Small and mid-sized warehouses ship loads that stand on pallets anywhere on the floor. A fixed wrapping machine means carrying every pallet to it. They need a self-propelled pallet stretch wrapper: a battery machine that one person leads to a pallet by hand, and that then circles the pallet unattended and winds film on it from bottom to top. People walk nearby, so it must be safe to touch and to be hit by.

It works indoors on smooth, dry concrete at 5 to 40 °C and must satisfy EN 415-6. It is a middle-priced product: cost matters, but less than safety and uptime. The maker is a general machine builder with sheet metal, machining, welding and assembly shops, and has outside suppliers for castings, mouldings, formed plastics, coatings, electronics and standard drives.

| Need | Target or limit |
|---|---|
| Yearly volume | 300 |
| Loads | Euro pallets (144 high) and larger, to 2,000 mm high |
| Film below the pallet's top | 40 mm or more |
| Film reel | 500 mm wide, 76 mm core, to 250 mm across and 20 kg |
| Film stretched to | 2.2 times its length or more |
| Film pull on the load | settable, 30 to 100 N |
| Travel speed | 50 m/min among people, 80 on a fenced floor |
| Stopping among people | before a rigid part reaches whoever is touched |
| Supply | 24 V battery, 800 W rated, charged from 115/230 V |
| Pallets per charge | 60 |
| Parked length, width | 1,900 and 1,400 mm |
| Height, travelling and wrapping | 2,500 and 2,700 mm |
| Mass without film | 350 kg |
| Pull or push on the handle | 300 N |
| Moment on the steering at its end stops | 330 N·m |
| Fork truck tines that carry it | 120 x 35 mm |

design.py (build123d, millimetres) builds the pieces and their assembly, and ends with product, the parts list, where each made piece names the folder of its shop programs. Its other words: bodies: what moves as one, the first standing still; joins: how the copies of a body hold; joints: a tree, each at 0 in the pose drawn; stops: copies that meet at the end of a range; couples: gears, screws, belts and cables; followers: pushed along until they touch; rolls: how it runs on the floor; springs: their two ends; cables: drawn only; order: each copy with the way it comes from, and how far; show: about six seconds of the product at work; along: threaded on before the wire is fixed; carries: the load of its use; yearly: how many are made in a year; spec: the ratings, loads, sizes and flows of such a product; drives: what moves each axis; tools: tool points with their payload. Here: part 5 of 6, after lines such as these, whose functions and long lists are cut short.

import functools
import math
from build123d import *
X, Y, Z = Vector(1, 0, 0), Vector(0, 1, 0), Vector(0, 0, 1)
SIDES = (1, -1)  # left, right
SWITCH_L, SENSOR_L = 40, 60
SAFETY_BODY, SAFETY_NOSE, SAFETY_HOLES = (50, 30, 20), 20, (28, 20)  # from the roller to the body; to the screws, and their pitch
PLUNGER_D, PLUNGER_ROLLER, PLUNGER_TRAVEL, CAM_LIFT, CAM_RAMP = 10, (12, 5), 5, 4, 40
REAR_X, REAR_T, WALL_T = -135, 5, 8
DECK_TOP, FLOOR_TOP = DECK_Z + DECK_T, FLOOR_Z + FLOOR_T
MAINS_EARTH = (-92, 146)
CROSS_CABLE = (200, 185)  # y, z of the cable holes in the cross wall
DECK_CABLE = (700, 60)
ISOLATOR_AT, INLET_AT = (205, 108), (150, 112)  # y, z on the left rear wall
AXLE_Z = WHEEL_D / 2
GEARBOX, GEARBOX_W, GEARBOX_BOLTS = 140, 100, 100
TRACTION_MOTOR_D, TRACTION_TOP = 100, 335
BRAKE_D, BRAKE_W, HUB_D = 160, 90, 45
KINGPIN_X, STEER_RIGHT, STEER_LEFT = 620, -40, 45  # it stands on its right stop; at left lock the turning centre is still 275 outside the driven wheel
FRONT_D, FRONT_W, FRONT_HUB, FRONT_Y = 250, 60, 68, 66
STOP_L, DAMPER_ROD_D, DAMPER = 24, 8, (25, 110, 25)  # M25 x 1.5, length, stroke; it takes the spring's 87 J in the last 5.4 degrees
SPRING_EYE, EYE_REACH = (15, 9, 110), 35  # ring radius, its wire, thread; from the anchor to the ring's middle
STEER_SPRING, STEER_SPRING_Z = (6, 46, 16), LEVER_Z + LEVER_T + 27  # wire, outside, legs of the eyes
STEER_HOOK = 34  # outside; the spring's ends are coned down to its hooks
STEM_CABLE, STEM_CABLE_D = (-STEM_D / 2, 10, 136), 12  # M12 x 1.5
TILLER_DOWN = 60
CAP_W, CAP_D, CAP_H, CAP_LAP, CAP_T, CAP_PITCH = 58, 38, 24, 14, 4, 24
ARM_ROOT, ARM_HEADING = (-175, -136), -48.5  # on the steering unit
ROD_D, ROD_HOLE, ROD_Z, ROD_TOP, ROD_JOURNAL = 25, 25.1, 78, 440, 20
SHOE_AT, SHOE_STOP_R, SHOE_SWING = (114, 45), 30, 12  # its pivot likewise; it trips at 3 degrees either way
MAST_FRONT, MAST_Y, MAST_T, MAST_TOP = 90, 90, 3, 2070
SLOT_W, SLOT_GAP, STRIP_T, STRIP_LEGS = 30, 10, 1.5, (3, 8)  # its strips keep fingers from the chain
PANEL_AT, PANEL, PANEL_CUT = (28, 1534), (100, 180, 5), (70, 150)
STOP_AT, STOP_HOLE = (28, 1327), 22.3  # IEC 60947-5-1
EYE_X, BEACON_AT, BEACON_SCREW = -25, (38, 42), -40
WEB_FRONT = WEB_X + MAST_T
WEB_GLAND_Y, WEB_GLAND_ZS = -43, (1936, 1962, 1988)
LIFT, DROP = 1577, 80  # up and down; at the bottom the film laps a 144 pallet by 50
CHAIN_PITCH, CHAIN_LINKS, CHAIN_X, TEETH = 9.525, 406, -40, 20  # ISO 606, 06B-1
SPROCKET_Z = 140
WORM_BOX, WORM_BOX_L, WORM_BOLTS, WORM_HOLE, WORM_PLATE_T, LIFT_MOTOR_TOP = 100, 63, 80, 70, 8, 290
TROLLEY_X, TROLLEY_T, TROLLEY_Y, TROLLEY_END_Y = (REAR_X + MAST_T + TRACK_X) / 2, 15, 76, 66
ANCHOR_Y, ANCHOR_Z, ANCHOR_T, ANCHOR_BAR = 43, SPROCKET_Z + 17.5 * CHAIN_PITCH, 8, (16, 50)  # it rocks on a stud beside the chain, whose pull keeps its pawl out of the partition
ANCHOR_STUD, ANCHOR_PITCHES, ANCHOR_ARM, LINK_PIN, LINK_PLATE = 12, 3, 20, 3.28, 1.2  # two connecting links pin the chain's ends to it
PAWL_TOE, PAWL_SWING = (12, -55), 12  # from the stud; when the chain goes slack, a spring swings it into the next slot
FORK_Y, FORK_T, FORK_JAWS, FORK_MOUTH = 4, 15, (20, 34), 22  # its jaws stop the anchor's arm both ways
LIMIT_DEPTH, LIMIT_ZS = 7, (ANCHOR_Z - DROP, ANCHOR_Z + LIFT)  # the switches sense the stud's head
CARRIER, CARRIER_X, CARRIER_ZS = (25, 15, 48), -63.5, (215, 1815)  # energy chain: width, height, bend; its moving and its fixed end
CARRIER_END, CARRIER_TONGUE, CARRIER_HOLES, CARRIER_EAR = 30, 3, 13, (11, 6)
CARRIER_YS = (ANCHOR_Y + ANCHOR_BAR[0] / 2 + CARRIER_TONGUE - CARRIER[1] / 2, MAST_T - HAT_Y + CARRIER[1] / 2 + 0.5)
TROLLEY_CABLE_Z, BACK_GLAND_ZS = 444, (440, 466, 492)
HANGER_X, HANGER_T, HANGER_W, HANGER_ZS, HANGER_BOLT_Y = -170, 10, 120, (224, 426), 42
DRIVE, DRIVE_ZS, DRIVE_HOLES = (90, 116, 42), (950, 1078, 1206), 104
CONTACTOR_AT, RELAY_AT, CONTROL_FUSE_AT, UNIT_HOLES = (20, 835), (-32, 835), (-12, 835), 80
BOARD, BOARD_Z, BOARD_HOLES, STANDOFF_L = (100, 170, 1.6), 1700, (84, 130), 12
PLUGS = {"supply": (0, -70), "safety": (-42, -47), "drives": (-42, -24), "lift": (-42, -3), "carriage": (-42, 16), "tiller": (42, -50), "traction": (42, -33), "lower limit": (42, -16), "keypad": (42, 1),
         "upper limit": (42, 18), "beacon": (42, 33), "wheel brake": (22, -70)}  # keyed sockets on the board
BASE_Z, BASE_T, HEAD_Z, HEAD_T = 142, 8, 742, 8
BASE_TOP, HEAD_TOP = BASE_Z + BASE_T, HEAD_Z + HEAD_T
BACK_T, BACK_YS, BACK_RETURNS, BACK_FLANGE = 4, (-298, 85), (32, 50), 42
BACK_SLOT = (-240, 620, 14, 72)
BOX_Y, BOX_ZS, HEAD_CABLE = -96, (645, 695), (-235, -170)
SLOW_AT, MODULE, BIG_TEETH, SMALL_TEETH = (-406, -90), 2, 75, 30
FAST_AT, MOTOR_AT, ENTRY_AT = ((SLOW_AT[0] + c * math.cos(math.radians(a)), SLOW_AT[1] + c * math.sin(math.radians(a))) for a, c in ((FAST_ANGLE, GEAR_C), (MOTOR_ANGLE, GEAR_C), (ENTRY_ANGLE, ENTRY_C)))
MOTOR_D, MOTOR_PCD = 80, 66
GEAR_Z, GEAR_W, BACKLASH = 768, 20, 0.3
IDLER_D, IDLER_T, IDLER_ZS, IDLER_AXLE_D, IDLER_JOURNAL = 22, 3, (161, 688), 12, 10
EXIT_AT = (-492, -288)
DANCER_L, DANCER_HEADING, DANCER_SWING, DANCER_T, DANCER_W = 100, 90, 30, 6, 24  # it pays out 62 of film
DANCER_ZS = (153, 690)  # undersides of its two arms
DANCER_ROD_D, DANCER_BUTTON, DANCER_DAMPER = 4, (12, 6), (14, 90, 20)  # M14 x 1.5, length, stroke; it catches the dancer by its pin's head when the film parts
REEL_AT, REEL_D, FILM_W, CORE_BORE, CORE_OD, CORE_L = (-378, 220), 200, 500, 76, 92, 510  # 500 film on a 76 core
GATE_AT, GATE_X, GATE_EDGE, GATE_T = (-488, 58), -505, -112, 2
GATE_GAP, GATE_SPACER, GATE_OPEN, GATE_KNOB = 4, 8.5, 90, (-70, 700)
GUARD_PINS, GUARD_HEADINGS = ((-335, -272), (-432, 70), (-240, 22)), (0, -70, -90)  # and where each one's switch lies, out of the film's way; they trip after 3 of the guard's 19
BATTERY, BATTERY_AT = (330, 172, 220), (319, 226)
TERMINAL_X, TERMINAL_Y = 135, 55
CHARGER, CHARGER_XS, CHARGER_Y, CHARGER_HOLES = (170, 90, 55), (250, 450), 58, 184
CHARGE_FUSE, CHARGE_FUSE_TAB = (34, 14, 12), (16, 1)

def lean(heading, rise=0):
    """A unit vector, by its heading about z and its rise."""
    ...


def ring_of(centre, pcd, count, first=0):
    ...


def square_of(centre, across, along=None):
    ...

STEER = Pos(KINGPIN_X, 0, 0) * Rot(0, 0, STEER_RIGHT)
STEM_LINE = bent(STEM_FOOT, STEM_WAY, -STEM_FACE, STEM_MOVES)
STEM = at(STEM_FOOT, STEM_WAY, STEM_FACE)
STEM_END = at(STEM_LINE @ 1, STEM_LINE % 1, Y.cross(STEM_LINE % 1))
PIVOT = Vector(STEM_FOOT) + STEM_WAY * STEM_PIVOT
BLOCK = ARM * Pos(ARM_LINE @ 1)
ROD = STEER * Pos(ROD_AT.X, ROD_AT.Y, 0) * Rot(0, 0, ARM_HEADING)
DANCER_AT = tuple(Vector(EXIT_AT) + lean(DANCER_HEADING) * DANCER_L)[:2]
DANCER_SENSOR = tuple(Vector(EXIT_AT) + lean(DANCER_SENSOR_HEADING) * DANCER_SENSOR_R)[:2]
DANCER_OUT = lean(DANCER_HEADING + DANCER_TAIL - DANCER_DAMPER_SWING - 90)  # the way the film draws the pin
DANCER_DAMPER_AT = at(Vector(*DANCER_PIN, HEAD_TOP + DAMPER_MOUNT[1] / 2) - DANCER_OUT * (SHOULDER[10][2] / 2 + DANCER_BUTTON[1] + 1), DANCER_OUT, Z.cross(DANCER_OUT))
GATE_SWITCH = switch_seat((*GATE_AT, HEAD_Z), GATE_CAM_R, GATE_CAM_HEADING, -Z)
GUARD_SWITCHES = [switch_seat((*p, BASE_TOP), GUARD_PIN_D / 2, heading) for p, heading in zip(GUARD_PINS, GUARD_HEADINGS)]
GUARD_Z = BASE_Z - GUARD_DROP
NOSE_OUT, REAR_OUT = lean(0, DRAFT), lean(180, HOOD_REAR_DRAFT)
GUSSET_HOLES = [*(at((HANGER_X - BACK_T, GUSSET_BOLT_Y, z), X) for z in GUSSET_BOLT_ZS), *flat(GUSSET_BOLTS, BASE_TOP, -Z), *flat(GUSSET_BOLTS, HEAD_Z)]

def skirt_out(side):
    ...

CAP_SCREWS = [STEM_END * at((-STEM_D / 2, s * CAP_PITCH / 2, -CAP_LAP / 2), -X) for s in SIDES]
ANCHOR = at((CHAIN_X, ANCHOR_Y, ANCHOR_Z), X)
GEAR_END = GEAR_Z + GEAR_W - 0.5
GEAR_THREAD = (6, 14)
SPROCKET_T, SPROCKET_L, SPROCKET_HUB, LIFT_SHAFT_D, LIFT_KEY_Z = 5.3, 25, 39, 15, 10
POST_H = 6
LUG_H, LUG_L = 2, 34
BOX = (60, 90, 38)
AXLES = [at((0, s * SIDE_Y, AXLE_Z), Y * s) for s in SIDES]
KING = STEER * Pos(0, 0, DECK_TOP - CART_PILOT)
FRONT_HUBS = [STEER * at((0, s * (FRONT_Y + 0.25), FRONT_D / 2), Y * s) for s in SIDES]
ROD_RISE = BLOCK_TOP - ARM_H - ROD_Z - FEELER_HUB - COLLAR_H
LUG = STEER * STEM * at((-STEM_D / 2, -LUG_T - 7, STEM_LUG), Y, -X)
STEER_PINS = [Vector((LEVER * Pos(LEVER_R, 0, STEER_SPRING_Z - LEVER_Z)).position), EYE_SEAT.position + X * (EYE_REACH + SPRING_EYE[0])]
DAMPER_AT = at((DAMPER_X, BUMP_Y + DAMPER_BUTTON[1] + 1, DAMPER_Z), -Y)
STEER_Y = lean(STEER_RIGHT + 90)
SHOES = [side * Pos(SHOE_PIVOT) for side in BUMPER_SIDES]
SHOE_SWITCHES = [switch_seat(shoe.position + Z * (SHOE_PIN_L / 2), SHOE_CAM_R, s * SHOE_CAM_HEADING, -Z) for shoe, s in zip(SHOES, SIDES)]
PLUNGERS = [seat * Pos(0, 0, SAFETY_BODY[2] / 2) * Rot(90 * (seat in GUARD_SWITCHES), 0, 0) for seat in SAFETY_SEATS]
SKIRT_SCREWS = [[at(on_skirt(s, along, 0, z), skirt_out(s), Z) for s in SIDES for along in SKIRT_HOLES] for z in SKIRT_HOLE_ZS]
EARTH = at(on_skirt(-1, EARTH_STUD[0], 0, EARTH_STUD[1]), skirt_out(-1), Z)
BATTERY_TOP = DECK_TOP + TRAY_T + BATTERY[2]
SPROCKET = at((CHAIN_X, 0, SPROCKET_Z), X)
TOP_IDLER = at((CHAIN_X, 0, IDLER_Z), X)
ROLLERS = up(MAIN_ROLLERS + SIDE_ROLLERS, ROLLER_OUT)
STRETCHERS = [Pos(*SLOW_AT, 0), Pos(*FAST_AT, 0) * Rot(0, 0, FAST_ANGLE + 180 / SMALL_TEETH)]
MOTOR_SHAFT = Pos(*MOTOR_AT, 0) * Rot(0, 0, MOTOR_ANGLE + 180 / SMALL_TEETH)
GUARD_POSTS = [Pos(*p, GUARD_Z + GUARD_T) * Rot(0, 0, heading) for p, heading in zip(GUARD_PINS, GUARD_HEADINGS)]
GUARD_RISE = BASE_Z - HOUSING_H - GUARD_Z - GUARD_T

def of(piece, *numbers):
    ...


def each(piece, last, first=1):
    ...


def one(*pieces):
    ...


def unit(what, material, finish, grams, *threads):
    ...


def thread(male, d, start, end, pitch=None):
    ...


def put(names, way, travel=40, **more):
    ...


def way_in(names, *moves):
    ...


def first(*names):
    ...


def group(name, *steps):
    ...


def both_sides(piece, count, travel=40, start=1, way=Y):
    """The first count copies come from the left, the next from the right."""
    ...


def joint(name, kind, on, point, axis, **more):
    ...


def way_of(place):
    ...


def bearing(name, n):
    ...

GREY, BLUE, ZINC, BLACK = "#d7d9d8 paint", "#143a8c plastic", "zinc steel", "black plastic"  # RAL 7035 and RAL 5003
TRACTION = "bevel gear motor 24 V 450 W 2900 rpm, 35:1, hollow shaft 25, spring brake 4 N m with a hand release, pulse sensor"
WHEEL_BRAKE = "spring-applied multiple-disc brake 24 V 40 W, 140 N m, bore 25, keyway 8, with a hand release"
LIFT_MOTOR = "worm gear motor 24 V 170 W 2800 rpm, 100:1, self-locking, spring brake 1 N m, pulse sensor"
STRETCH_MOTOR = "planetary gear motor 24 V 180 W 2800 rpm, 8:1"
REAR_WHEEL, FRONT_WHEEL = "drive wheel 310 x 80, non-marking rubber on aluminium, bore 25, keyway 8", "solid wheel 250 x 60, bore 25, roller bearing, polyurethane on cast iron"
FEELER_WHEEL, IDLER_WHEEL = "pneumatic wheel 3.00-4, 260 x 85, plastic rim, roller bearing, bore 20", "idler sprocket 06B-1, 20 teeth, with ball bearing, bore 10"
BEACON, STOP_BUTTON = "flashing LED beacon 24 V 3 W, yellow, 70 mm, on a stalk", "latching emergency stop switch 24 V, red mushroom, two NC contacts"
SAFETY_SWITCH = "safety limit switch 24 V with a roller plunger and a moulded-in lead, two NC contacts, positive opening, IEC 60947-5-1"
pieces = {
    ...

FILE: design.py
    "Tiller spring": unit("extension spring 4 x 28, free length 210, 4.4 N/mm", "spring steel", ZINC, 330),
    "Dancer spring": unit("extension spring 4 x 32 with half loops, free length 78, 10.5 N/mm", "spring steel", ZINC, 115),
    "Rear wheel centre": unit(REAR_WHEEL, "aluminium", "#2b2b2e paint", 2900), "Rear wheel tread": unit(REAR_WHEEL, "rubber", "#a9acae rubber", 2400),
    "Front wheel centre": unit(FRONT_WHEEL, "cast iron", "#2b2b2e paint", 5100), "Front wheel tread": unit(FRONT_WHEEL, "TPU", "#9a9892 rubber", 1330),
    "Feeler rim": unit(FEELER_WHEEL, "PP", "#e0202c plastic", 210), "Feeler tyre": unit(FEELER_WHEEL, "rubber", "black rubber", 1080),
    "Traction gearmotor": unit(TRACTION, "aluminium", "dark grey paint", 12500, *(thread(False, 8, (x, 0, z), (x, -18, z)) for x, z in square_of((0, 0), GEARBOX_BOLTS))),
    "Traction output": unit(TRACTION, "steel", "steel", 750),
    "Wheel brake": unit(WHEEL_BRAKE, "steel", "blackened steel", 8400, *(thread(False, 8, (x, 0, z), (x, 18, z)) for x, z in square_of((0, 0), GEARBOX_BOLTS))), "Brake hub": unit(WHEEL_BRAKE, "steel", "steel", 680),
    "Lift gearmotor": unit(LIFT_MOTOR, "aluminium", "dark grey paint", 5200), "Lift output": unit(LIFT_MOTOR, "steel", "steel", 280),
    "Stretch gearmotor": unit(STRETCH_MOTOR, "steel", "black paint", 4300, *(thread(False, 6, (x, y, 0), (x, y, -15)) for x, y in ring_of((0, 0), MOTOR_PCD, 4, 45))),
    "Stretch output": unit(STRETCH_MOTOR, "steel", "steel", 290, thread(False, 6, GEAR_END, GEAR_END - GEAR_THREAD[1])),
    "Lift sprocket": unit("sprocket 06B-1, 20 teeth, bore 15, keyway 5", "steel C45", "steel", 260, thread(False, 6, (SPROCKET_HUB / 2, 0, LIFT_KEY_Z + 3), (10, 0, LIFT_KEY_Z + 3))),
    "Idler sprocket": unit(IDLER_WHEEL, "steel C45", "steel", 140), "Idler race": unit(IDLER_WHEEL, "bearing steel", "steel", 30),
    "Lift chain": unit(f"roller chain 06B-1, simplex, {CHAIN_LINKS - ANCHOR_PITCHES} pitches with a connecting link and its spring clip at each end", "steel", "grey steel", 1580),
    "Battery": unit("AGM battery 12 V 100 Ah, M8 terminals", "ABS", "dark grey plastic", 30000, *(thread(False, 8, (s * TERMINAL_X, -TERMINAL_Y, BATTERY[2] + POST_H), (s * TERMINAL_X, -TERMINAL_Y, BATTERY[2] + POST_H - 14)) for s in SIDES)),
    "Cable lug": unit("cable lug 16 mm2, M8", "copper", "tin", 10),
    "Charger": unit("battery charger 115/230 V to 12 V 10 A, double insulated, fused, with an interlock contact", "aluminium", "aluminium", 1200),
    "Main fuse": unit("strip fuse 63 A in a covered holder", "PA6", BLACK, 110),
    "Control fuse": unit("blade fuse 7.5 A in a screw-on holder", "PA6", BLACK, 20),
    "Charge fuse": unit("blade fuse 15 A in a covered holder for an M8 battery post", "PA6", BLACK, 14),
    "Isolator": unit("battery isolator switch 24 V 100 A", "PA6", "red plastic", 150, thread(True, 22, -REAR_T, 10, 1.5)),
    "Mains inlet": unit("IEC appliance inlet C14, 10 A, with fuse, screwed, 6.3 mm tabs", "PA6", BLACK, 18),
    "Motor drive": unit("four-quadrant DC motor drive 24 V 40 A", "aluminium", "black anodised aluminium", 420),
    "Contactor": unit("DC contactor 24 V 80 A", "PA6", BLACK, 380),
    "Safety relay": unit("safety relay 24 V, two channels, three NO contacts, manual reset", "PA6", "yellow plastic", 180),
    "Keypad": unit("keypad with display 24 V 1 W, self-adhesive front, with a start key, and reset, raise and back-off keys on contacts of their own", "PC", "#23242a plastic", 190),
    "Stop legend": unit("yellow legend disc 60 mm", "PVC", "yellow plastic", 3),
    "Stop button body": unit(STOP_BUTTON, "PA6", BLACK, 42, thread(True, 22, -14, 0, 1.5)), "Stop button head": unit(STOP_BUTTON, "PA6", "red plastic", 14),
    "Beacon stalk": unit(BEACON, "PA6", BLACK, 170, thread(True, 20, -14, 0, 1.5)), "Beacon lens": unit(BEACON, "PC", "#c9b400 plastic", 70), "Beacon stud": unit(BEACON, "steel", ZINC, 0.8),
    "Travel button": unit("panel push button 12 mm, 1 NO, 24 V", "PA6", BLACK, 5, thread(True, 12, -12, 0, 1)),
    "Proximity switch": unit("inductive proximity switch M12, 24 V, range 4", "brass", "nickel", 22, thread(True, 12, 0, SWITCH_L - 4, 1)),
    "Safety switch": unit(SAFETY_SWITCH, "zinc", "#1c4a38 paint", 110), "Switch plunger": unit(SAFETY_SWITCH, "steel", "steel", 18),
    "Dancer sensor": unit("analogue inductive sensor M12, 24 V, 0 to 10 V", "brass", "nickel", 30, thread(True, 12, 0, SENSOR_L - 4, 1)),
    "Photocell": unit("diffuse photocell 24 V, range 1.5 m", "ABS", "#2a1c20 plastic", 45),
    "Terminal box": unit("terminal box with keyed sockets, cable clamps and brass inserts", "ABS", "grey plastic", 120, *(thread(False, 5, (0, s * (BOX_ZS[1] - BOX_ZS[0]) / 2, 0), (0, s * (BOX_ZS[1] - BOX_ZS[0]) / 2, 10)) for s in SIDES)),
    "Film reel": {**unit("stretch film 500 mm, 20 um, on a 76 mm core", "LDPE", "#eceef2 plastic", 12000), "prop": True},
}

GUIDES = [f"guide roller {n}" for n in range(1, 9)]
SHOE_NAMES = ("left shoe", "right shoe")
CAMS = {"left bumper switch": "Bumper shoe-1", "right bumper switch": "Bumper shoe-2", **{f"guard switch {n}": f"Guard pin-{n}" for n in (1, 2, 3)}, "gate switch": "Roller gate-1"}
bodies = {
    "chassis": one("Floor plate"),
    "traction": [*one("Drive shaft", "Traction output", "Bearing spacer", "Hub spacer", "Rear wheel centre", "Rear wheel tread", "End washer", "End screw"), *of("Axle key", 1, 3), *of("Cartridge bearing inner", 1, 2)],
    "right wheel": [*one("Idle shaft", "Brake hub"), *(f"{n}-2" for n in ("Bearing spacer", "Hub spacer", "Rear wheel centre", "Rear wheel tread", "End washer", "End screw")), *of("Axle key", 2, 4), *of("Cartridge bearing inner", 3, 4)],
    "steering": [*one("Fork crown", "Front axle", "Cross pin", "Kingpin", "Steering lever", "Spring stud", "Feeler arm", "Clamp block", "Tongue screw", "Clamp screw", "Tiller spring", "Pivot pin", "Cheek bolt", "Cheek nut"),
                 "Bearing spacer-3", "Hub spacer-3", *of("Cartridge bearing inner", 5, 6), *each("End washer", 5, 3), *each("End screw", 5, 3),
                 *(n for piece in ("Fork cheek", "Pivot washer", "Pivot nut", "Arm sleeve", "Arm bolt") for n in each(piece, 2))],
    "damper": one("Damper rod"),
    "left front wheel": one("Front wheel centre", "Front wheel tread"),
    "right front wheel": ["Front wheel centre-2", "Front wheel tread-2"],
    "tiller": [*one("Tiller stem", "Stem doubler", "Pivot tube", "Spring lug", "Lug stud", "Switch cap"), "Cross pin-2", "Stem gland-1", *of("Lock nut", 4, 5),
               *(n for piece in ("Tiller loop", "Tiller bush", "Travel button", "Cap screw") for n in each(piece, 2))],
    "feeler height": [*one("Feeler rod", "Height collar", "Wheel collar"), *each("Collar screw", 2), *each("Rod washer", 2), *each("Rod screw", 2)],
    "feeler wheel": one("Feeler rim", "Feeler tyre"),
    **{name: [f"Bumper shoe-{n}", *of("Shoe bush", 2 * n - 1, 2 * n), *each("Band screw", 4 * n, 4 * n - 3)] for n, name in enumerate(SHOE_NAMES, 1)},
    "lift sprocket": one("Lift output", "Lift key", "Lift sprocket", "Sprocket screw"),
    "top sprocket": one("Idler sprocket"),
    "lift": [*one("Trolley plate", "Hanger plate", "Anchor post", "Anchor stud", "Catch fork", "Pawl spring", "Pawl screw", "Carrier moving end", "Trolley grommet",
                  "Back plate", "Side plate", "Base plate", "Head plate", "Stretch gearmotor", "Dancer sensor", "Dancer washer", "Dancer spacer",
                  "Dancer anchor", "Dancer spring", "Dancer damper", "Damper mount", "Pin nut", "Reel spindle", "Spindle bolt", "Drag washer", "Reel spring", "Reel washer", "Reel screw", "Gate catch", "Photocell", "Terminal box", "Mount screw", "Carriage cover"),
             "Lock nut-3", "Plate grommet-4", *each("Cable gland", 6, 4), *each("Safety switch", 6, 3), *each("Switch screw", 12, 5),
             *(n for piece, count in (("Hanger arm", 2), ("Guide bearing inner", 8), ("Guide shim", 8), ("Guide seat", 12), ("Guide washer", 8), ("Guide screw", 4), ("Side roller screw", 4), ("Side roller nut", 4), ("Lift buffer", 4),
                                      ("Anchor washer", 2), ("Side plate nut", 11), ("Side plate screw", 5), ("Flange screw", 6), ("Moving end screw", 2), ("Hanger screw", 4), ("Frame screw", 6), ("Roller housing", 4), ("Roller bearing outer", 4), ("Wave washer", 2),
                                      ("Housing screw", 12), ("Stretch motor screw", 4), ("Idler axle", 2), ("Idler bearing inner", 4), ("Axle screw", 4), ("Gate stud", 3), ("Gate spacer", 2), ("Catch screw", 2), ("Damper screw", 2),
                                      ("Photocell screw", 2), ("Box screw", 2), ("Cable mount", 4), ("Mount washer", 3), ("Mount bolt", 3), ("Lid screw", 3)) for n in each(piece, count))],
    "fall catch": one("Chain anchor"),
    **{name: [f"Guide roller-{n}", f"Guide bearing outer-{n}"] for n, name in enumerate(GUIDES, 1)},
    "pre-stretch": ["Stretch output-1", "Stretch pinion-2", "Gear key-3", "Gear washer-3", "Gear screw-3"],
    **{name: [wheel, *(f"{piece}-{n}" for piece in ("Stretch shaft", "Stretch core", "Stretch sleeve", "Gear spacer", "Gear key", "Gear washer", "Gear screw")), *of("Roller plug", 2 * n - 1, 2 * n), *of("Roller bearing inner", n, n + 2)]
       for n, name, wheel in ((1, "slow roller", "Stretch gear-1"), (2, "fast roller", "Stretch pinion-1"))},
    **{name: [f"Idler tube-{n}", *of("Idler bearing outer", 2 * n - 1, 2 * n)] for n, name in enumerate(("entry idler", "exit idler", "dancer roller"), 1)},
    "dancer": [*one("Dancer axle", "Lower dancer arm", "Upper dancer arm", "Dancer pin"), "Pin nut-2", *each("Spring pin", 2), *each("Dancer bush", 2), *of("Idler bearing inner", 5, 6)],
    "dancer damper": one("Dancer damper rod"),
    "reel": ["Film reel-1", *each("Reel cone", 2)],
    "gate": one("Roller gate", "Gate return", "Gate knob", "Knob screw"),
    "foot guard": ["Foot guard-1", *each("Guard pin", 3), *each("Spring pin", 5, 3), *each("Pin screw", 11, 9)],
    **{name: [f"Switch plunger-{n}"] for n, name in enumerate(CAMS, 1)},
}

MID_Z = sum(IDLER_ZS) / 2
FRONT_WHEELS = ("left front wheel", "right front wheel")
joints = [
    joint("traction", "hinge", "chassis", AXLES[0].position, Y),
    joint("right wheel", "hinge", "chassis", AXLES[1].position, Y),
    joint("steering", "hinge", "chassis", KING.position, Z, range=[0, STEER_LEFT - STEER_RIGHT]),
    joint("damper", "slide", "chassis", DAMPER_AT.position, -Y, range=[-1, DAMPER[2] - 1]),
    *(joint(name, "hinge", "steering", hub.position, STEER_Y) for name, hub in zip(FRONT_WHEELS, FRONT_HUBS)),
    joint("tiller", "hinge", "steering", (STEER * Pos(PIVOT)).position, STEER_Y, range=[0, TILLER_DOWN]),
    joint("feeler height", "slide", "steering", ROD.position + Z * BLOCK.position.Z, Z, range=[0, ROD_RISE], holds_by=["Clamp screw-1", "Feeler rod-1"]),
    joint("feeler wheel", "hinge", "feeler height", ROD.position + Z * ROD_Z, Z),
    *(joint(name, "hinge", "chassis", shoe.position, Z, range=[-SHOE_SWING, SHOE_SWING]) for name, shoe in zip(SHOE_NAMES, SHOES)),  # the band is their spring, and folds in while the machine stops
    joint("lift sprocket", "hinge", "chassis", SPROCKET.position, X),
    joint("top sprocket", "hinge", "chassis", TOP_IDLER.position, X),
    joint("lift", "slide", "chassis", (TROLLEY_X, 0, ANCHOR_Z), Z, range=[-DROP, LIFT]),
    joint("fall catch", "hinge", "lift", ANCHOR.position, X, range=[0, PAWL_SWING], holds_by="load"),  # the empty carriage holds it open with 7 N m, against the spring's 2.4
    *(joint(name, "hinge", "lift", place.position, way_of(place)) for name, place in zip(GUIDES, ROLLERS)),
    joint("pre-stretch", "hinge", "lift", (*MOTOR_AT, GEAR_Z), -Z),
    joint("slow roller", "hinge", "lift", (*SLOW_AT, MID_Z), -Z),
    joint("fast roller", "hinge", "lift", (*FAST_AT, MID_Z), -Z),
    joint("entry idler", "hinge", "lift", (*ENTRY_AT, MID_Z), Z),
    joint("exit idler", "hinge", "lift", (*EXIT_AT, MID_Z), Z),
    joint("dancer", "hinge", "lift", (*EXIT_AT, MID_Z), -Z, range=[0, DANCER_SWING]),
    joint("dancer roller", "hinge", "dancer", (*DANCER_AT, MID_Z), Z),
    joint("dancer damper", "slide", "lift", DANCER_DAMPER_AT.position, DANCER_OUT, range=[-1, DANCER_DAMPER[2] - 1]),
    joint("reel", "hinge", "lift", (*REEL_AT, MID_Z), Z),
    joint("gate", "hinge", "lift", (*GATE_AT, MID_Z), -Z, range=[0, GATE_OPEN], holds_by=one("Gate catch", "Roller gate")),
    joint("foot guard", "slide", "lift", (*GUARD_PINS[0], GUARD_Z), Z, range=[0, GUARD_RISE], holds_by="load"),
    *(joint(name, "slide", "chassis" if "bumper" in name else "lift", place.position, Plane(place).x_dir, range=[0, PLUNGER_TRAVEL]) for name, place in zip(CAMS, PLUNGERS)),
]

WELDS = (  # MIG fillet and butt welds
    *(("Floor plate-1", n) for n in (*each("Side wall", 2), *one("Left rear wall", "Right rear wall", "Cross wall"))),
    *((f"Side wall-{n}", other) for n, wall in ((1, "Left rear wall-1"), (2, "Right rear wall-1")) for other in (wall, "Cross wall-1", "Rear fork pocket-1", f"Hood ear-{n}")),
    *((skirt_name, n) for skirt_name in one("Left skirt", "Right skirt") for n in one("Cross wall", "Rear fork pocket", "Front fork pocket", "Deck")),
    *(("Deck-1", n) for n in (*one("Cross wall", "Rear fork pocket", "Front fork pocket", "Nose bracket", "Spring anchor"), *each("Stop post", 2), *each("Battery tray", 2))), *(("Damper lug-1", n) for n in one("Cross wall", "Deck")),
    *((cheek, n) for cheek in each("Fork cheek", 2) for n in one("Front axle", "Cross pin", "Fork crown")), ("Fork crown-1", "Kingpin-1"), *(("Feeler arm-1", n) for n in each("Arm sleeve", 2)),
    *(("Tiller stem-1", n) for n in (*each("Tiller loop", 2), "Pivot tube-1", "Cross pin-2", "Spring lug-1", "Stem doubler-1")),
    *((half, n) for half in one("Left mast half", "Right mast half") for n in one("Mast partition", "Mast foot")), *zip(each("Cap seat", 2), one("Left mast half", "Right mast half")),
    ("Left mast half-1", "Right mast half-1"), *(("Mast partition-1", n) for n in one("Lift motor plate", "Cable divider")),
    *((arm, n) for arm in each("Hanger arm", 2) for n in one("Trolley plate", "Hanger plate")), *(("Trolley plate-1", n) for n in one("Anchor post", "Catch fork")), ("Roller gate-1", "Gate return-1"))
PRESSED = (  # of each ball bearing only the ring that turns
    *((f"Cartridge bearing inner-{2 * k + n}", shaft) for k, shaft in enumerate(one("Drive shaft", "Idle shaft", "Kingpin")) for n in (1, 2)),
    *((f"Guide bearing outer-{n}", f"Guide roller-{n}") for n in range(1, 9)),
    *((f"Roller bearing inner-{n}", f"Stretch shaft-{2 - n % 2}") for n in range(1, 5)),
    *((f"Idler bearing outer-{n}", f"Idler tube-{(n + 1) // 2}") for n in range(1, 7)),
    *((f"Roller plug-{n}", f"{piece}-{(n + 1) // 2}") for n in range(1, 5) for piece in ("Stretch shaft", "Stretch core")),
    *((f"Tiller bush-{n}", "Pivot tube-1") for n in (1, 2)), *((f"Stop sleeve-{n}", f"Stop post-{n}") for n in (1, 2)), *((f"Shoe bush-{n}", f"Bumper shoe-{(n + 1) // 2}") for n in range(1, 5)),
    *zip(each("Mast nut", 14), ["Left mast half-1"] * 5 + ["Right mast half-1"] * 5 + ["Mast partition-1"] * 4), *((n, "Nose bracket-1") for n in each("Hood nut", 4)), *((n, "Side plate-1") for n in each("Side plate nut", 11)),
    *((f"{piece}-{n}", arm) for piece in ("Dancer bush", "Spring pin") for n, arm in enumerate(one("Lower dancer arm", "Upper dancer arm"), 1)),
    *zip(each("Spring pin", 5), ["Dancer axle-1"] * 2 + each("Guard pin", 3)))
joins = [
    *([*pair, "weld"] for pair in WELDS), *([*pair, "press"] for pair in PRESSED),
    *([f"Stretch sleeve-{n}", f"Stretch core-{n}", "glue"] for n in (1, 2)), ["Aerial window-1", "Right mast half-1", "glue"], ["Keypad-1", "Left mast half-1", "glue"],
    *([f"Ear pad-{n}", f"Hood ear-{n}", "glue"] for n in (1, 2)), ["Drag washer-1", "Base plate-1", "glue"],
    *([grommet_name, plate, "snap"] for grommet_name, plate in zip((*each("Plate grommet", 4), "Trolley grommet-1"), one("Cross wall", "Cross wall", "Deck", "Head plate", "Trolley plate"))),
    *([*pair, "clamp"] for pair in zip(each("Slot strip", 2), one("Left mast half", "Right mast half"))), ["Dancer damper-1", "Damper mount-1", "clamp"],
    *([*pair, "glue"] for pair in zip(each("End screw", 5), one("Drive shaft", "Idle shaft", "Front axle", "Front axle", "Kingpin"))),  # medium-strength thread locker, as on every screw of a moving link that has no lock nut
    ["Film reel-1", "Reel cone-1", "rests"], ["Reel cone-2", "Film reel-1", "rests"],
]


def rear_axle(n, shaft, way):
    return group(f"rear axle {n}", first(f"Bearing cartridge-{n}"), put(bearing("Cartridge", 2 * n - 1), -way, 20), put(f"Bearing spacer-{n}", way, 60), put(bearing("Cartridge", 2 * n), way, 20), put(shaft, -way, 130))


def guide_roller(n):
    way = way_of(ROLLERS[n - 1])
    fixing = [put(f"Guide screw-{n}", way)] if n < 5 else [put(f"Side roller screw-{n - 4}", way, 50), put(f"Guide seat-{n + 4}", -way, 20), put(f"Side roller nut-{n - 4}", -way, 20)]
    return [group(GUIDES[n - 1], first(f"Guide roller-{n}"), put(bearing("Guide", n), way, 15)), put(f"Guide seat-{n}", way, 10), put(f"Guide shim-{n}", way, 10), put(f"@{GUIDES[n - 1]}", way, 20), put(f"Guide washer-{n}", way, 10), *fixing]


def switch(n):
    return [f"Safety switch-{n}", f"Switch plunger-{n}"]


def bumper_hinge(n, side):
    pair, screws = (2 * n - 1, 2 * n), each("Pin screw", 4 * n, 4 * n - 3)
    shoe = group(f"shoe {n}", first(f"Bumper shoe-{n}"), *both_sides("Shoe bush", 1, 10, pair[0], Z), put(of("Shoe pin", *pair), Z, 140), *both_sides("Shoe spacer", 1, 10, pair[0], Z))
    return group(f"bumper hinge {n}", first(f"Bumper bracket-{n}"), shoe, put(f"@shoe {n}", -skirt_out(side), 130), put(screws[::2], Z), put(screws[1::2], -Z),
                 put(switch(n), Plane(SHOE_SWITCHES[n - 1]).x_dir, 90), put(of("Switch screw", *pair), Z), put(of("Switch nut", *pair), -Z, 20))


def guard_pin(n):
    return [group(f"guard pin {n}", first(f"Guard pin-{n}"), put(f"Spring pin-{n + 2}", Plane(GUARD_POSTS[n - 1]).y_dir, 25)), put(f"@guard pin {n}", Z, 60), put(switch(n + 2), Z)]


def stretch_roller(n):
    return group(f"stretch roller {n}", first(f"Stretch shaft-{n}"), put(f"Roller plug-{2 * n - 1}", -Z, 60), put(f"Stretch core-{n}", Z, 640), put(f"Roller plug-{2 * n}", Z, 130), put(f"Stretch sleeve-{n}", Z, 640))

def idler(n, axle):
    return group(f"idler {n}", first(axle), put(bearing("Idler", 2 * n - 1), -Z, 25), put(f"Idler tube-{n}", Z, 600), put(bearing("Idler", 2 * n), Z, 70))


def housing(n, way):
    return group(f"housing {n}", first(f"Roller housing-{n}"), *([put(f"Wave washer-{n - 2}", -way, 20)] if n > 2 else []), put(bearing("Roller", n), -way, 15))


ARM_WAY, STEM_UP = lean(STEER_RIGHT + ARM_HEADING), way_of(STEER * STEM_END)
STEM_BACK = way_of(STEER * CAP_SCREWS[0])
HOOK_AT, HOOK_TURN = STEER_PINS[1] + X * ((STEER_HOOK - 1.9 * STEER_SPRING[0] - SPRING_EYE[1]) / 2), 115
order = [
    first("Floor plate-1"), *both_sides("Side wall", 1), put(one("Left rear wall", "Right rear wall"), -X), put("Cross wall-1", X), put("Rear fork pocket-1", Z, 60), put("Left skirt-1", -Z, 320), put("Right skirt-1", -Z, 320),
    put("Front fork pocket-1", X, 170), put("Deck-1", Z), put("Damper lug-1", -Z), put(each("Stop post", 2), -Z), put("Spring anchor-1", Z), put(each("Battery tray", 2), Z),
    group("nose", first("Nose bracket-1"), put(of("Hood nut", 1, 2), -NOSE_OUT, 10), put(of("Hood nut", 3, 4), -Z, 10)), put("@nose", Z), put(each("Hood ear", 2), REAR_OUT),
    put(each("Ear pad", 2), REAR_OUT), put(each("Stop sleeve", 2), -Z), put(of("End washer", 6, 7), -Z), put(of("End screw", 6, 7), -Z),
    put("Earth washer-1", Z), put("Earth terminal-1", Z), put("Earth screw-1", Z, 260),
    put(each("Clamp rod", 4), Z), put(each("Clamp nut", 8, 5), -Z, 300), put(one("Steering damper", "Damper rod"), -Y, 80), put("Damper nut-1", Y, 70),
    put(each("Plate grommet", 2), X, 15), put("Plate grommet-3", Z, 15), put("Isolator-1", X, 45), put("Panel nut-2", -X), put("Mains inlet-1", -X), put(each("Inlet screw", 2), -X),
    rear_axle(1, "Drive shaft-1", Y), put("@rear axle 1", Y, 120), rear_axle(2, "Idle shaft-1", -Y), put("@rear axle 2", -Y, 120), *both_sides("Cartridge screw", 4), *both_sides("Hub spacer", 1, 60),
    put(each("Axle key", 4), X, 10), put(one("Traction gearmotor", "Traction output"), -Y, 100), put(one("Wheel brake", "Brake hub"), Y, 90), *both_sides("Gearbox screw", 4),
    put(one("Rear wheel centre", "Rear wheel tread"), Y, 90), put(["Rear wheel centre-2", "Rear wheel tread-2"], -Y, 90), *both_sides("End washer", 1), *both_sides("End screw", 1),
    group("fork", first("Front axle-1"), *both_sides("Fork cheek", 1, 120, way=STEER_Y), put("Cross pin-1", STEER_Y, 80), put("Fork crown-1", Z), put("Kingpin-1", Z)),
    group("kingpin bearings", first("Bearing cartridge-3"), put(bearing("Cartridge", 5), -Z, 20), put("Bearing spacer-3", Z, 60), put(bearing("Cartridge", 6), Z, 20)),
    put("@fork", -Z, 400), put("@kingpin bearings", Z, 90), put(each("Cartridge screw", 12, 9), Z, 220), put("Hub spacer-3", Z), put("Steering lever-1", Z), put("End washer-5", Z), put("End screw-5", Z),
    group("steering spring", first("Steering spring-1"), put("Spring eye-1", lean(180 - HOOK_TURN), 40, turn={"at": list(HOOK_AT), "axis": list(-Z), "angle": HOOK_TURN}), put("Spring lock nut-1", -X, 110)),
    put("@steering spring", X, 105), put("Spring stud-1", Z, 60), put("Spring washer-1", -X, 100), put("Spring nut-1", -X, 100),  # the spring is hooked on slack, and this nut draws it to 500 N
    group("arm", first("Feeler arm-1"), put(each("Arm sleeve", 2), -Z)), put("@arm", ARM_WAY, 320), put(each("Arm bolt", 2), -Z, 250), put("Clamp block-1", ARM_WAY, 50), put("Tongue screw-1", -Z),
    group("feeler", first("Feeler rod-1"), put("Wheel collar-1", -Z, 100), put("Collar screw-2", ARM_WAY, 12), put(one("Feeler rim", "Feeler tyre"), -Z, 100), put("Rod washer-1", -Z), put("Rod screw-1", -Z)),
    put("@feeler", -Z, 200), put("Height collar-1", Z, 150), put("Collar screw-1", -ARM_WAY, 12), put("Clamp screw-1", ARM_WAY), put("Rod washer-2", Z), put("Rod screw-2", Z),
    group("mast", first("Mast partition-1"), put(each("Mast nut", 14, 11), -X, 10), put("Lift motor plate-1", X), put("Cable divider-1", -X),
          group("right half", first("Right mast half-1"), put(each("Mast nut", 10, 6), -X, 10), put("Cap seat-2", Z)), put("@right half", -Y, 100),
          group("left half", first("Left mast half-1"), put(each("Mast nut", 5), -X, 10), put("Cap seat-1", Z)), put("@left half", Y, 100), put("Mast foot-1", -Z),
          put(each("Cable gland", 3), X, 40), *(way_in(f"Slot strip-{n}", Y * (-s * (STRIP_LEGS[1] + 0.5)), X * -20) for n, s in enumerate(SIDES, 1)), way_in("Carrier fixed end-1", Z * 40, Y * 20, X * 200), put(each("Fixed end screw", 2), X, 160),  # through the upper hatch
          group("trolley", first("Trolley plate-1"), put(each("Hanger arm", 2), -X), put("Hanger plate-1", -X), put(one("Anchor post", "Catch fork"), X), put("Trolley grommet-1", X, 20), *(step for n in range(1, 9) for step in guide_roller(n)),
                put(of("Lift buffer", 1, 2), -Z), put(of("Lift buffer", 3, 4), Z), put("Carrier moving end-1", Y), put(each("Moving end screw", 2), Y),
                put("Anchor washer-1", X), put("Chain anchor-1", X), put("Anchor washer-2", X), put("Anchor stud-1", X), put("Pawl spring-1", Z), put("Pawl screw-1", Z)),
          put("@trolley", Z, 1930),
          group("tensioner", first("Chain tensioner-1"), put(one("Idler sprocket", "Idler race"), -X), put("Idler washer-1", -X), put("Idler bolt-1", -X)),
          put("@tensioner", Z, 130), put(each("Tensioner washer", 2), X, 120), put(each("Tensioner screw", 2), X, 120),
          {"put": ["Lift chain-1"], "in_place": "wound"},  # from the open top; its links are closed at the upper hatch, and its loop is spread at the lower
          group("lift motor", first(*one("Lift gearmotor", "Lift output")), put("Lift key-1", Y, 10), put("Lift sprocket-1", -X), put("Sprocket screw-1", Y, 15)),
          put("@lift motor", X, 150), put(each("Lift motor screw", 4), X, 80), put(each("Proximity switch", 2), X, 20), put(each("Lock nut", 2), X),
          way_in("Hatch cover-1", Z * 600, X * 150), put("Hatch cover-2", X, 150), put(each("Hatch screw", 4), X, 120),
          group("cap", first("Mast cap-1"), put("Lifting eye-1", Z), put("Eye nut-1", -Z)), put("@cap", Z), put(each("Mast cap screw", 4), Z), put(each("Tension screw", 2), Z, 60),
          group("electrics", first("Electrical plate-1"), put([*each("Motor drive", 3), *one("Contactor", "Safety relay", "Control fuse")], X), put(each("Unit screw", 12), X)),
          put("@electrics", X, 120), put(each("Plate screw", 4), X), put(each("Standoff", 4), X), put("Control board-1", X, 110), put(each("Board screw", 4), X),
          put("Aerial window-1", -Y), put("Keypad-1", Y), put("Stop legend-1", Y), put(one("Stop button body", "Stop button head"), Y, 60), put("Panel nut-1", -Y, 50),
          put([*one("Beacon stalk", "Beacon lens"), *each("Beacon stud", 2)], Z), put(one("Upper mast cover", "Lower mast cover"), X), put(each("Cover screw", 10), X)),
    put("@mast", Z, 350), put(each("Mast washer", 6), Z), put(each("Mast bolt", 6), Z),
    group("carriage frame", first("Base plate-1"), put("Back plate-1", Z), put(each("Frame screw", 3), Z),
          group("side plate", first("Side plate-1"), *(put(f"Side plate nut-{n}", -way_of(p), 10) for n, p in enumerate(GUSSET_HOLES, 1))), put("@side plate", -X, 80), put(each("Side plate screw", 5), X), put(each("Flange screw", 3), -Z),
          put(each("Cable gland", 6, 4), -X), put("Terminal box-1", -X), put(each("Box screw", 2), X),
          put("Photocell-1", -Y), put(each("Photocell screw", 2), -Y), put(each("Cable mount", 4), -X), put(each("Mount washer", 3), X), put([*each("Mount bolt", 3), "Mount screw-1"], X),
          *(step for n in (1, 2, 3) for step in guard_pin(n)), put(each("Switch screw", 10, 5), Z), put("Drag washer-1", Z), put("Reel spindle-1", Z), put("Spindle bolt-1", -Z),
          housing(1, -Z), put("@housing 1", -Z), housing(2, -Z), put("@housing 2", -Z), put(each("Housing screw", 6), -Z)),
    put("@carriage frame", -X), put(each("Hanger screw", 4), -X, 360), stretch_roller(1), put("@stretch roller 1", Z, 700), stretch_roller(2), put("@stretch roller 2", Z, 700),
    idler(1, "Idler axle-1"), put("@idler 1", Z, 700), put("Dancer washer-1", Z),
    group("dancer", first("Lower dancer arm-1"), put("Dancer bush-1", -Z), idler(3, "Dancer axle-1"), put("@idler 3", Z), put("Spring pin-1", lean(DANCER_HEADING + 90), 30), idler(2, "Idler axle-2"), put("@idler 2", Z),
          put("Upper dancer arm-1", Z, 60), put("Dancer bush-2", Z, 60), put("Spring pin-2", lean(DANCER_HEADING + 90), 30), put("Dancer spacer-1", Z, 60)),
    put("@dancer", Z), put(of("Axle screw", 1, 2), -Z),
    group("head", first("Head plate-1"), put(one("Stretch gearmotor", "Stretch output"), -Z, 60), put(each("Stretch motor screw", 4), Z), put("Plate grommet-4", Z, 15),
          put(switch(6), -Z), put(of("Switch screw", 11, 12), -Z), put("Gate catch-1", -Z), put(each("Catch screw", 2), -Z)),
    put("@head", Z, 330), *(way_in(f"Frame screw-{n}", Z * -14, X * -18, Y * -400) for n in (4, 5, 6)),
    put(each("Flange screw", 6, 4), Z), put(of("Axle screw", 3, 4), Z), housing(3, Z), put("@housing 3", Z, 50), housing(4, Z), put("@housing 4", Z, 50), put(each("Housing screw", 12, 7), Z),
    put(each("Gear spacer", 2), Z), *(put(f"Gear key-{n}", Plane(p).x_dir, 10) for n, p in enumerate((*STRETCHERS, MOTOR_SHAFT), 1)), put("Stretch gear-1", Z), put(each("Stretch pinion", 2), Z),
    put(each("Gear washer", 3), Z), put(each("Gear screw", 3), Z), put("Dancer spring-1", -X), put("Dancer anchor-1", -Z, 50), put("Dancer pin-1", Z, 80), put("Pin nut-1", Z), way_in("Pin nut-2", Z * -12, X * -40), put("Dancer sensor-1", Z, 60), put("Lock nut-3", Z),
    group("dancer damper", first("Damper mount-1"), put(one("Dancer damper", "Dancer damper rod"), -DANCER_OUT)), put("@dancer damper", Z), put(each("Damper screw", 2), Z),
    put("Gate spacer-1", Z), put("Gate spacer-2", -Z), group("gate", first("Roller gate-1"), put("Gate return-1", X), put("Gate knob-1", -X), put("Knob screw-1", X)), put("@gate", lean(170), 130), put(of("Gate stud", 1, 3), Z), put("Gate stud-2", -Z),
    put("Foot guard-1", -Z), put(each("Pin screw", 11, 9), -Z), put("Carriage cover-1", Z, 110), put("Lid screw-1", -Y), put(of("Lid screw", 2, 3), Y),
    put([*each("Charger", 2), "Main fuse-1"], Z), put(each("Deck screw", 6), Z), put(each("Battery", 2), Z, 260), put(each("Battery clamp", 2), Z), put(each("Clamp nut", 4), Z),
    put(each("Cable lug", 4), Z), put(each("Charge fuse", 4), Z), put(each("Terminal washer", 4), Z), put(each("Terminal bolt", 4), Z),
    way_in("Hood-1", Z * 330, X * 300), put(each("Nose washer", 2), NOSE_OUT, 20), put(each("Nose screw", 2), NOSE_OUT, 20), put(of("Hood knob", 1, 2), Z), *(way_in(f"Hood knob-{n}", REAR_OUT * 13, Y * (200 * s)) for n, s in zip((3, 4), SIDES)),
    group("tiller", first("Tiller stem-1"), put("Stem doubler-1", lean(STEER_RIGHT)), *both_sides("Tiller loop", 1, way=STEER_Y), put(["Pivot tube-1", "Cross pin-2"], STEER_Y, 80), put("Spring lug-1", Plane(LUG).x_dir), *both_sides("Tiller bush", 1, way=STEER_Y),
          group("switch cap", first("Switch cap-1"), put(each("Travel button", 2), STEM_UP), put(of("Lock nut", 4, 5), -STEM_UP)),
          put("@switch cap", STEM_UP), put(each("Cap screw", 2), STEM_BACK), put("Stem gland-1", Plane(LUG).x_dir, 10), put("Tiller spring-1", STEER_Y), put("Lug stud-1", STEER_Y)),
    put("@tiller", lean(STEER_RIGHT), 320), put(one("Pivot pin", "Cheek bolt"), -STEER_Y, 100), put("Cheek nut-1", STEER_Y, 200), *both_sides("Pivot washer", 1, way=STEER_Y), *both_sides("Pivot nut", 1, way=STEER_Y),
    *(way_in([f"Front wheel centre-{n}", f"Front wheel tread-{n}"], STEER_Y * ((FRONT_HUB + 1) * s), Z * -260) for n, s in enumerate(SIDES, 1)),
    *(way_in(f"{piece}-{n}", STEER_Y * (30 * s), Z * -150) for piece in ("End washer", "End screw") for n, s in enumerate(SIDES, 3)),
    group("bumper", first("Bumper band-1"), *(step for n, s in enumerate(SIDES, 1) for step in (bumper_hinge(n, s), put(f"@bumper hinge {n}", -Y * s))), *both_sides("Band screw", 4)),
    put("@bumper", -Z, 200), *(put(f"Skirt washer-{n}", way_of(p)) for n, p in enumerate(SKIRT_SCREWS[1], 1)), *(put(f"Skirt screw-{n}", way_of(p)) for n, p in enumerate([*SKIRT_SCREWS[0], *SKIRT_SCREWS[1], EARTH], 1)),
    way_in("Earth nut-1", way_of(EARTH) * -70, Z * -200),
    put("Reel cone-1", Z, 600), put("Film reel-1", Z, 600), put("Reel cone-2", Z, 100), put("Reel spring-1", Z), put("Reel washer-1", Z), put("Reel screw-1", Z),
]


def route(d, *corners, finish="black rubber", bend=None):
    """A cable from corner to corner, with round bends. A name among the corners is the body that carries those after it."""
    body, line = "chassis", []
    for corner in corners:
        if isinstance(corner, str):
            body = corner
        else:
            line.append((body, Vector(corner)))
    legs = [b - a for (_, a), (_, b) in zip(line, line[1:])]
    room = [leg.length * (0.95 if k in (0, len(legs) - 1) else 0.49) for k, leg in enumerate(legs)]
    points = [(*line[0], legs[0])]
    for k, (body, p) in enumerate(line[1:-1]):
        cut = min((bend or 4 * d) * math.tan(math.radians(legs[k].get_angle(legs[k + 1]) / 2)), room[k], room[k + 1])
        points += [(body, p - legs[k].normalized() * cut, legs[k]), (body, p + legs[k + 1].normalized() * cut, legs[k + 1])]
    return {"d": d, "finish": finish, "through": [[body, list(p), list(way.normalized())] for body, p, way in [*points, (*line[-1], legs[-1])]]}


def plug(name, x, y, below=70):
    """From a riser in the mast to a socket on the board."""
    u, z = PLUGS[name][0], BOARD_Z + PLUGS[name][1]
    return (x, y, z - below), (x, u, z), (WEB_FRONT + STANDOFF_L + BOARD[2], u, z)


def from_lug(x, side, z):
    y = BATTERY_AT[1] - TERMINAL_Y - LUG_L
    return (x, side * y, LUG_Z), (x, side * (y - 27), LUG_Z), (x, side * (y - 27), z)


def carried(x):
    """The line of the energy chain, from its fixed end round the loop to its moving end."""
    low = CARRIER_ZS[0] - DROP / 2 - CARRIER[2]
    return (x, CARRIER_YS[1], CARRIER_ZS[1]), (x, CARRIER_YS[1], low), "lift", (x, CARRIER_YS[0], low), (x, CARRIER_YS[0], CARRIER_ZS[0])


def travelling(n, d, finish, *start):
    """From start through gland n in the partition, along the energy chain, and through trolley and slot to its gland in the back plate and the terminal box."""
    x, y, z, stacked, box_y = ((-57.5, 0, -4, -4, -108), (-63.5, -2.6, 2, 2.5, -94), (-69, 2.6, 2, 8, -80))[n]
    gland, end, gap = WEB_GLAND_ZS[n], BACK_GLAND_ZS[n], (FORK_Y + FORK_T / 2 + ANCHOR_Y - ANCHOR_BAR[0] / 2) / 2
    fixed = route(d, *start, (x, WEB_GLAND_Y, gland), (x, CARRIER_YS[1], CARRIER_ZS[1] + CARRIER_END + 10), carried(x)[0], finish=finish)
    moving = route(d, "lift", carried(x)[-1], (x, CARRIER_YS[0], CARRIER_ZS[0] + CARRIER_END), (x, gap, ANCHOR_Z - ANCHOR_BAR[1] / 2 - 8), (x, gap, 370), (x, y, 410), (x, y, TROLLEY_CABLE_Z + z),
                   (TROLLEY_X - TROLLEY_T / 2, y, TROLLEY_CABLE_Z + z), (REAR_X + 8, 0, TROLLEY_CABLE_Z + stacked), (REAR_X - 10, 0, TROLLEY_CABLE_Z + stacked), (HANGER_X + 14, 0, end),
                   (-230, 0, end), (-202, box_y, 560), (-202, box_y, BOX_FOOT))
    return {**fixed, "through": fixed["through"] + route(d, *carried(x), bend=CARRIER[2])["through"][1:-1] + moving["through"]}


def switch_lead(seat, run=25):
    return [(seat * Pos(SAFETY_NOSE + SAFETY_BODY[0] + x, 0, SAFETY_BODY[2] / 2)).position for x in (0, run)]


def steered(*point, frame=Location()):
    return (STEER * frame * Pos(*point)).position


LUG_Z, LUG_XS = BATTERY_TOP + POST_H + 4, (BATTERY_AT[0] - TERMINAL_X, BATTERY_AT[0] + TERMINAL_X)
FUSE_TOP, CHARGER_TOP, BOX_FOOT, BOX_SIDE = DECK_TOP + 36, DECK_TOP + CHARGER[2], (sum(BOX_ZS) - BOX[1]) / 2, BOX_Y - BOX[0] / 2
UNIT_ZS, DRIVE_HALF, DROP_X = (CONTACTOR_AT[1] - 33, CONTACTOR_AT[1] + 33), DRIVE[0] / 2, 130
LIMIT_END, FUSE_REACH = WEB_FRONT - LIMIT_DEPTH + SWITCH_L, CHARGE_FUSE_TAB[0] + CHARGE_FUSE[0] - 8
STEM_POINTS = [STEM_LINE @ (k / 8) + Y * STEM_CABLE[1] for k in range(7, 1, -1)]
SLACK_LOOP = ((100, -40), (35, -40), (35, 40))  # the tiller's cable lies in a loop over the fork's crown, which pays out as the tiller goes down
RED, SIGNAL = "red rubber", "grey plastic"

# Rails
#   mains 115/230 V, 3 A: inlet with a 4 A fuse in the live core, 2 x 1 mm2, to two double-insulated chargers; each gives 12 V, 10 A to its own battery on 2.5 mm2, with a 15 A fuse on each post
#   earth: from the inlet, 1.5 mm2, to a screw of its own in the floor plate
#   24 V, 63 A: two batteries in series, main fuse, isolator, contactor and the three drives, on 16 mm2
#   24 V, 4 A: from the contactor's live side through the 7.5 A control fuse to the board's screw plug, and back to the drives' minus, on 1.5 mm2; it feeds safety relay, sensors, keypad and beacon
#   24 V, 3 A, brakes: through a contact of the safety relay back to socket "safety", and from there to all three brakes; the controller only switches their minus
#   3.3 V, 0.5 A: step-down converter on the board, for the controller and its radio
# Loads and inputs
#   traction motor, 25 A, 38 A peak: drive 1, 2 x 6 mm2; its brake, 0.8 A, and pulse sensor: socket "traction"
#   the right wheel's brake, 1.7 A: socket "wheel brake"; it closes with the traction motor's, so that both rear wheels are braked
#   lift motor, 9 A, 13 A peak: drive 2, 2 x 2.5 mm2; its brake, 0.5 A, and pulse sensor: socket "lift"; its two limit switches: sockets of their own
#   pre-stretch motor, 10 A, 16 A peak: drive 3, first travelling cable, 2 x 1.5 mm2: second travelling cable, socket "carriage"
#   stop button, two bumper switches, and on the third travelling cable three foot guard switches and the gate switch: two NC contacts each, in series on the safety relay's two channels; the chargers' interlock is in the first
#   the safety relay's contacts feed the contactor's coil and the brakes, and tell the controller: a stop cuts all drives and closes all brakes, whatever the controller does
#   reset key: on a cable of its own to the safety relay; the raise key beside it, while held, bridges the foot guard and opens the lowering enable of drive 2, to free what the guard has met
#   back-off key, on the same cable: while held, it bridges both bumper switches and opens the forward enable of drive 1, and after a reset the machine creeps backward off what it has hit; with flat batteries, the two hand releases free the wheels
#   drive 1 has speed ceilings of its own, which the controller can't raise: 30 m/min backward, and 50 ahead, from which the machine stops within its bumper; 80 is unlocked only for a fenced floor
#   travel buttons, keypad and beacon: sockets "tiller", "keypad" and "beacon"; set values and directions for the drives: socket "drives"
cables = [
    route(9, *from_lug(LUG_XS[0], 1, 490), *from_lug(LUG_XS[0], -1, 490)[::-1]),
    route(9, *from_lug(LUG_XS[1], 1, 425), (522, 110, 425), (522, 178, 425), (522, 178, FUSE_TOP), finish=RED),
    route(9, (538, 222, FUSE_TOP), (538, 222, 402), (538, 92, 402), (DROP_X, 92, 402), (DROP_X, 115, 255), (-112, 115, 255), (-112, 200, 255), (-112, 200, ISOLATOR_AT[1] + 21.5), finish=RED),
    route(9, (-94, 210, ISOLATOR_AT[1] + 21.5), (-94, 210, 175), (-94, 115, 175), (DROP_X, 125, 165), (DROP_X, 62, 165), (66, 62, 165), (66, 62, 680), (20, 30, 750), (20, 30, UNIT_ZS[0]), finish=RED),
    route(9, *from_lug(LUG_XS[1], -1, 345), (DROP_X, -110, 345), (DROP_X, -110, 262), (DROP_X, 22, 262), (56, 22, 262), (56, 22, 440), (12, -76, 700), (12, -76, DRIVE_ZS[0]), (12, -DRIVE_HALF, DRIVE_ZS[0])),
    route(9, (15, 30, UNIT_ZS[1]), (15, 30, DRIVE_ZS[0] - DRIVE_HALF), finish=RED),
    *(route(d, (5, y, z + DRIVE_HALF), (5, y, z + DRIVE_ZS[1] - DRIVE_ZS[0] - DRIVE_HALF), finish=finish) for z in DRIVE_ZS[:2] for d, y, finish in ((10, 30, "black rubber"), (5, -30, SIGNAL))),
    route(10, (10, DRIVE_HALF, DRIVE_ZS[0]), (10, 78, DRIVE_ZS[0]), (10, 78, 600), (56, 46, 480), (56, 46, 232), (125, 46, 232), (125, 190, 232), (125, 190, 385), (TRACTION_MOTOR_D / 2 + 15, 190, 385)),
    route(6, (0, 205, AXLE_Z + TRACTION_TOP), (0, 205, 520), (110, 205, 520), (110, 205, 212), (110, 34, 212), (70, 34, 212), *plug("traction", 70, 34), finish=SIGNAL),
    route(5, (BRAKE_D / 2, -172, AXLE_Z), (120, -172, AXLE_Z), (120, -60, 205), (120, -2, 205), (82, -2, 205), *plug("wheel brake", 82, -2), finish=SIGNAL),
    route(8, (-4, -DRIVE_HALF, DRIVE_ZS[1]), (-4, -74, DRIVE_ZS[1]), (-4, -74, 460), (-12, -78, 380), (-12, -78, 330), (8, -59, 330)),
    route(5, (32, -28, SPROCKET_Z + LIFT_MOTOR_TOP), (32, -28, 460), (76, -12, 540), *plug("lift", 76, -12), finish=SIGNAL),
    route(CARRIER[1], *carried(CARRIER_X), finish=BLACK, bend=CARRIER[2]),  # the energy chain, its links
    travelling(0, 6.4, "black rubber", (10, -DRIVE_HALF, DRIVE_ZS[2]), (10, -78, DRIVE_ZS[2]), (10, -78, WEB_GLAND_ZS[0] - 70), (50, -78, WEB_GLAND_ZS[0]), (50, WEB_GLAND_Y, WEB_GLAND_ZS[0])),
    travelling(1, 5, SIGNAL, *plug("carriage", 30, -66, -60)[::-1], (30, -66, WEB_GLAND_ZS[1]), (30, WEB_GLAND_Y, WEB_GLAND_ZS[1])),
    travelling(2, 5, SIGNAL, (64, RELAY_AT[0], UNIT_ZS[1]), (64, -66, 960), (64, -66, WEB_GLAND_ZS[2] - 50), (64, WEB_GLAND_Y, WEB_GLAND_ZS[2])),
    route(8, "lift", (HANGER_X - BACK_T - BOX[2], MOTOR_AT[1], 655), (MOTOR_AT[0] + 38, MOTOR_AT[1], 655)),
    route(5, "lift", (-203, -309, 627), (-203, -309, 610), (-228, -309, 580), (-228, -309, 528), (-192, -306, 528), (-192, -306, 600), (-162, -306, 612), (-162, *BACK_SLOT[:2]), (-200, *BACK_SLOT[:2]), (-200, BACK_SLOT[0], 670), (-200, BOX_SIDE, 670)),
    route(5, "lift", *switch_lead(GUARD_SWITCHES[0]), (-188, -278, 230), (-188, -278, 643), (-188, BOX_SIDE, 643)),
    route(5, "lift", *switch_lead(GUARD_SWITCHES[1], 16), (-310, -14, BASE_TOP + 10), (-270, -100, BASE_TOP + 10), (-188, -100, BASE_TOP + 14), (-188, -58, 260), (-188, -58, 540), (-188, -72, 590), (-188, -72, BOX_FOOT)),
    route(5, "lift", *switch_lead(GUARD_SWITCHES[2]), (-196, -75, BASE_TOP + 30), (-196, -52, 260), (-196, -52, 420), (-196, -40, 560), (-196, -40, 645), (-196, BOX_Y + BOX[0] / 2, 645)),
    route(5, "lift", *switch_lead(GATE_SWITCH, 16), (-370, -16, HEAD_Z - 10), (-270, -16, HEAD_Z - 10), (-245, -80, 700), (HANGER_X - BACK_T - BOX[2], -80, 700)),
    route(4, "lift", (*DANCER_SENSOR, DANCER_ZS[1] + DANCER_T + 3 + SENSOR_L), (*DANCER_SENSOR, 790), (HEAD_CABLE[0], DANCER_SENSOR[1], 790), (*HEAD_CABLE, 790), (*HEAD_CABLE, 700), (-195, HEAD_CABLE[1], 700), (-195, BOX_SIDE, 700)),
    *(route(5, *switch_lead(seat), (370, s * CROSS_CABLE[0], CROSS_CABLE[1]), (160, s * CROSS_CABLE[0], CROSS_CABLE[1]),
            (160, -32 + 5 * s, CROSS_CABLE[1]), (80, -32 + 5 * s, CROSS_CABLE[1]), (80, -32 + 5 * s, 700), (50, -32 + 5 * s, 770), (50, -32 + 5 * s, UNIT_ZS[0]), finish=SIGNAL) for seat, s in zip(SHOE_SWITCHES, SIDES)),
    route(5, (STOP_AT[0], MAST_Y - 45, STOP_AT[1]), (STOP_AT[0], 22, STOP_AT[1]), (52, 10, 1280), (52, RELAY_AT[0], 1200), (52, RELAY_AT[0], UNIT_ZS[1]), finish=SIGNAL),
    route(5, (20, RELAY_AT[0] + 11.25, RELAY_AT[1]), (20, CONTACTOR_AT[0] - 23, RELAY_AT[1]), finish=SIGNAL),
    route(5, (38, RELAY_AT[0], UNIT_ZS[1]), *plug("safety", 38, RELAY_AT[0]), finish=SIGNAL),
    route(3.5, (5, 14, UNIT_ZS[0]), (5, 14, 778), (5, CONTROL_FUSE_AT[0], 778), (5, CONTROL_FUSE_AT[0], UNIT_ZS[0]), finish=RED),
    route(3.5, (5, CONTROL_FUSE_AT[0], UNIT_ZS[1]), (5, CONTROL_FUSE_AT[0], 886), (60, CONTROL_FUSE_AT[0], 886), *plug("supply", 60, CONTROL_FUSE_AT[0]), finish=RED),
    route(3.5, (5, 22, DRIVE_ZS[2] + DRIVE_HALF), (5, 22, 1450), *plug("supply", 44, 14)),
    route(4, (CHARGER_XS[0] - CHARGER[0] / 2, 40, 355), (137, 40, 355), (137, 8, 245), (82, 8, 245), (82, 8, 700), (62, RELAY_AT[0], 770), (62, RELAY_AT[0], UNIT_ZS[0]), finish=SIGNAL),
    route(5, (5, -30, DRIVE_ZS[2] + DRIVE_HALF), (5, -30, 1450), (48, -50, 1550), *plug("drives", 48, -50), finish=SIGNAL),
    route(5, (50, MAST_Y - 22, PANEL_AT[1]), (50, 48, PANEL_AT[1]), *plug("keypad", 50, 48), finish=SIGNAL),
    route(5, (44, MAST_Y - 22, PANEL_AT[1] - 50), (44, 10, PANEL_AT[1] - 50), (44, 4, 1260), (45, RELAY_AT[0] + 6, 1150), (45, RELAY_AT[0] + 6, UNIT_ZS[1]), finish=SIGNAL),
    route(4, (28, RELAY_AT[0] - 6, UNIT_ZS[1]), (28, RELAY_AT[0] - 6, 886), (24, -62, 886), (24, -62, DRIVE_ZS[1] + 20), (24, -DRIVE_HALF, DRIVE_ZS[1] + 20), finish=SIGNAL),
    route(4, (18, RELAY_AT[0] - 6, UNIT_ZS[1]), (18, RELAY_AT[0] - 6, 884), (18, -56, 884), (18, -56, DRIVE_ZS[0] + 20), (18, -DRIVE_HALF, DRIVE_ZS[0] + 20), finish=SIGNAL),
    route(5, (*BEACON_AT, MAST_TOP + 100), (*BEACON_AT, 1990), (BEACON_AT[0], 22, 1930), *plug("beacon", BEACON_AT[0], 22, -70), finish=SIGNAL),
    route(4, (LIMIT_END, ANCHOR_Y, LIMIT_ZS[0]), (30, ANCHOR_Y, LIMIT_ZS[0]), (30, 76, 330), (-30, 78, 420), (-30, 78, 1620), (26, 60, 1635), *plug("lower limit", 26, 60, 25), finish=SIGNAL),
    route(4, (LIMIT_END, ANCHOR_Y, LIMIT_ZS[1]), (62, ANCHOR_Y, LIMIT_ZS[1]), *plug("upper limit", 62, 60, -70), finish=SIGNAL),
    route(5, "tiller", steered(0, CAP_PITCH / 2, CAP_H - CAP_LAP - 22, frame=STEM_END), *(steered(*p) for p in STEM_POINTS), steered(8, *STEM_CABLE[1:], frame=STEM), steered(-60, *STEM_CABLE[1:], frame=STEM),
          "steering", steered(135, 18, 222), steered(120, 18, 280), *(steered(*p, 285) for p in SLACK_LOOP), "chassis", (*DECK_CABLE, 285), (*DECK_CABLE, 360), (620, 116, 360), (560, 116, 338), (DROP_X - 6, 116, 338), (DROP_X - 6, 50, 295), (80, 50, 295),
          *plug("tiller", 80, 50), finish=SIGNAL, bend=15),
    route(3, "tiller", *(steered(0, s * CAP_PITCH / 2, CAP_H - CAP_LAP - z, frame=STEM_END) for s, z in ((1, 22), (1, 40), (-1, 40), (-1, 22))), finish=SIGNAL),
    route(3, (REAR_X + 32, INLET_AT[0], INLET_AT[1] + 9), (-88, INLET_AT[0], INLET_AT[1] + 9), (-80, 180, 100), (MAINS_EARTH[0], 182, FLOOR_TOP + 3), (MAINS_EARTH[0], MAINS_EARTH[1] + 21.5, FLOOR_TOP + 3), finish="#8fb020 plastic"),
    route(7, (REAR_X + 32, *INLET_AT), (-80, *INLET_AT), (-80, 112, 135), (-20, 112, 135), (138, 105, 135), (138, 76, 290), (138, 76, 355), (CHARGER_XS[0] - CHARGER[0] / 2, 76, 355)),
    route(7, *((x + s * CHARGER[0] / 2, 76, 355) for x, s in zip(CHARGER_XS, SIDES))),
    *(route(3.5, (charger + 70 * k, CHARGER_Y - 15, CHARGER_TOP), (charger + 70 * k, CHARGER_Y - 15, 470 + 6 * s), (x - FUSE_REACH * k, s * 124, 470 + 6 * s), (x - FUSE_REACH * k, s * 124, LUG_Z),
            (x - FUSE_REACH * k, s * (BATTERY_AT[1] - TERMINAL_Y - CHARGE_FUSE[1] / 2), LUG_Z), finish=RED if k == s else "black rubber")
      for s, charger in zip(SIDES, CHARGER_XS) for k, x in zip((-1, 1), LUG_XS)),
]

TOOTH_TRAVEL = TEETH * CHAIN_PITCH / 360
product = {
    "name": "Self-propelled pallet stretch wrapper",
    "yearly": 300,
    "pieces": pieces,
    "bodies": bodies,
    "joins": joins,
    "joints": joints,
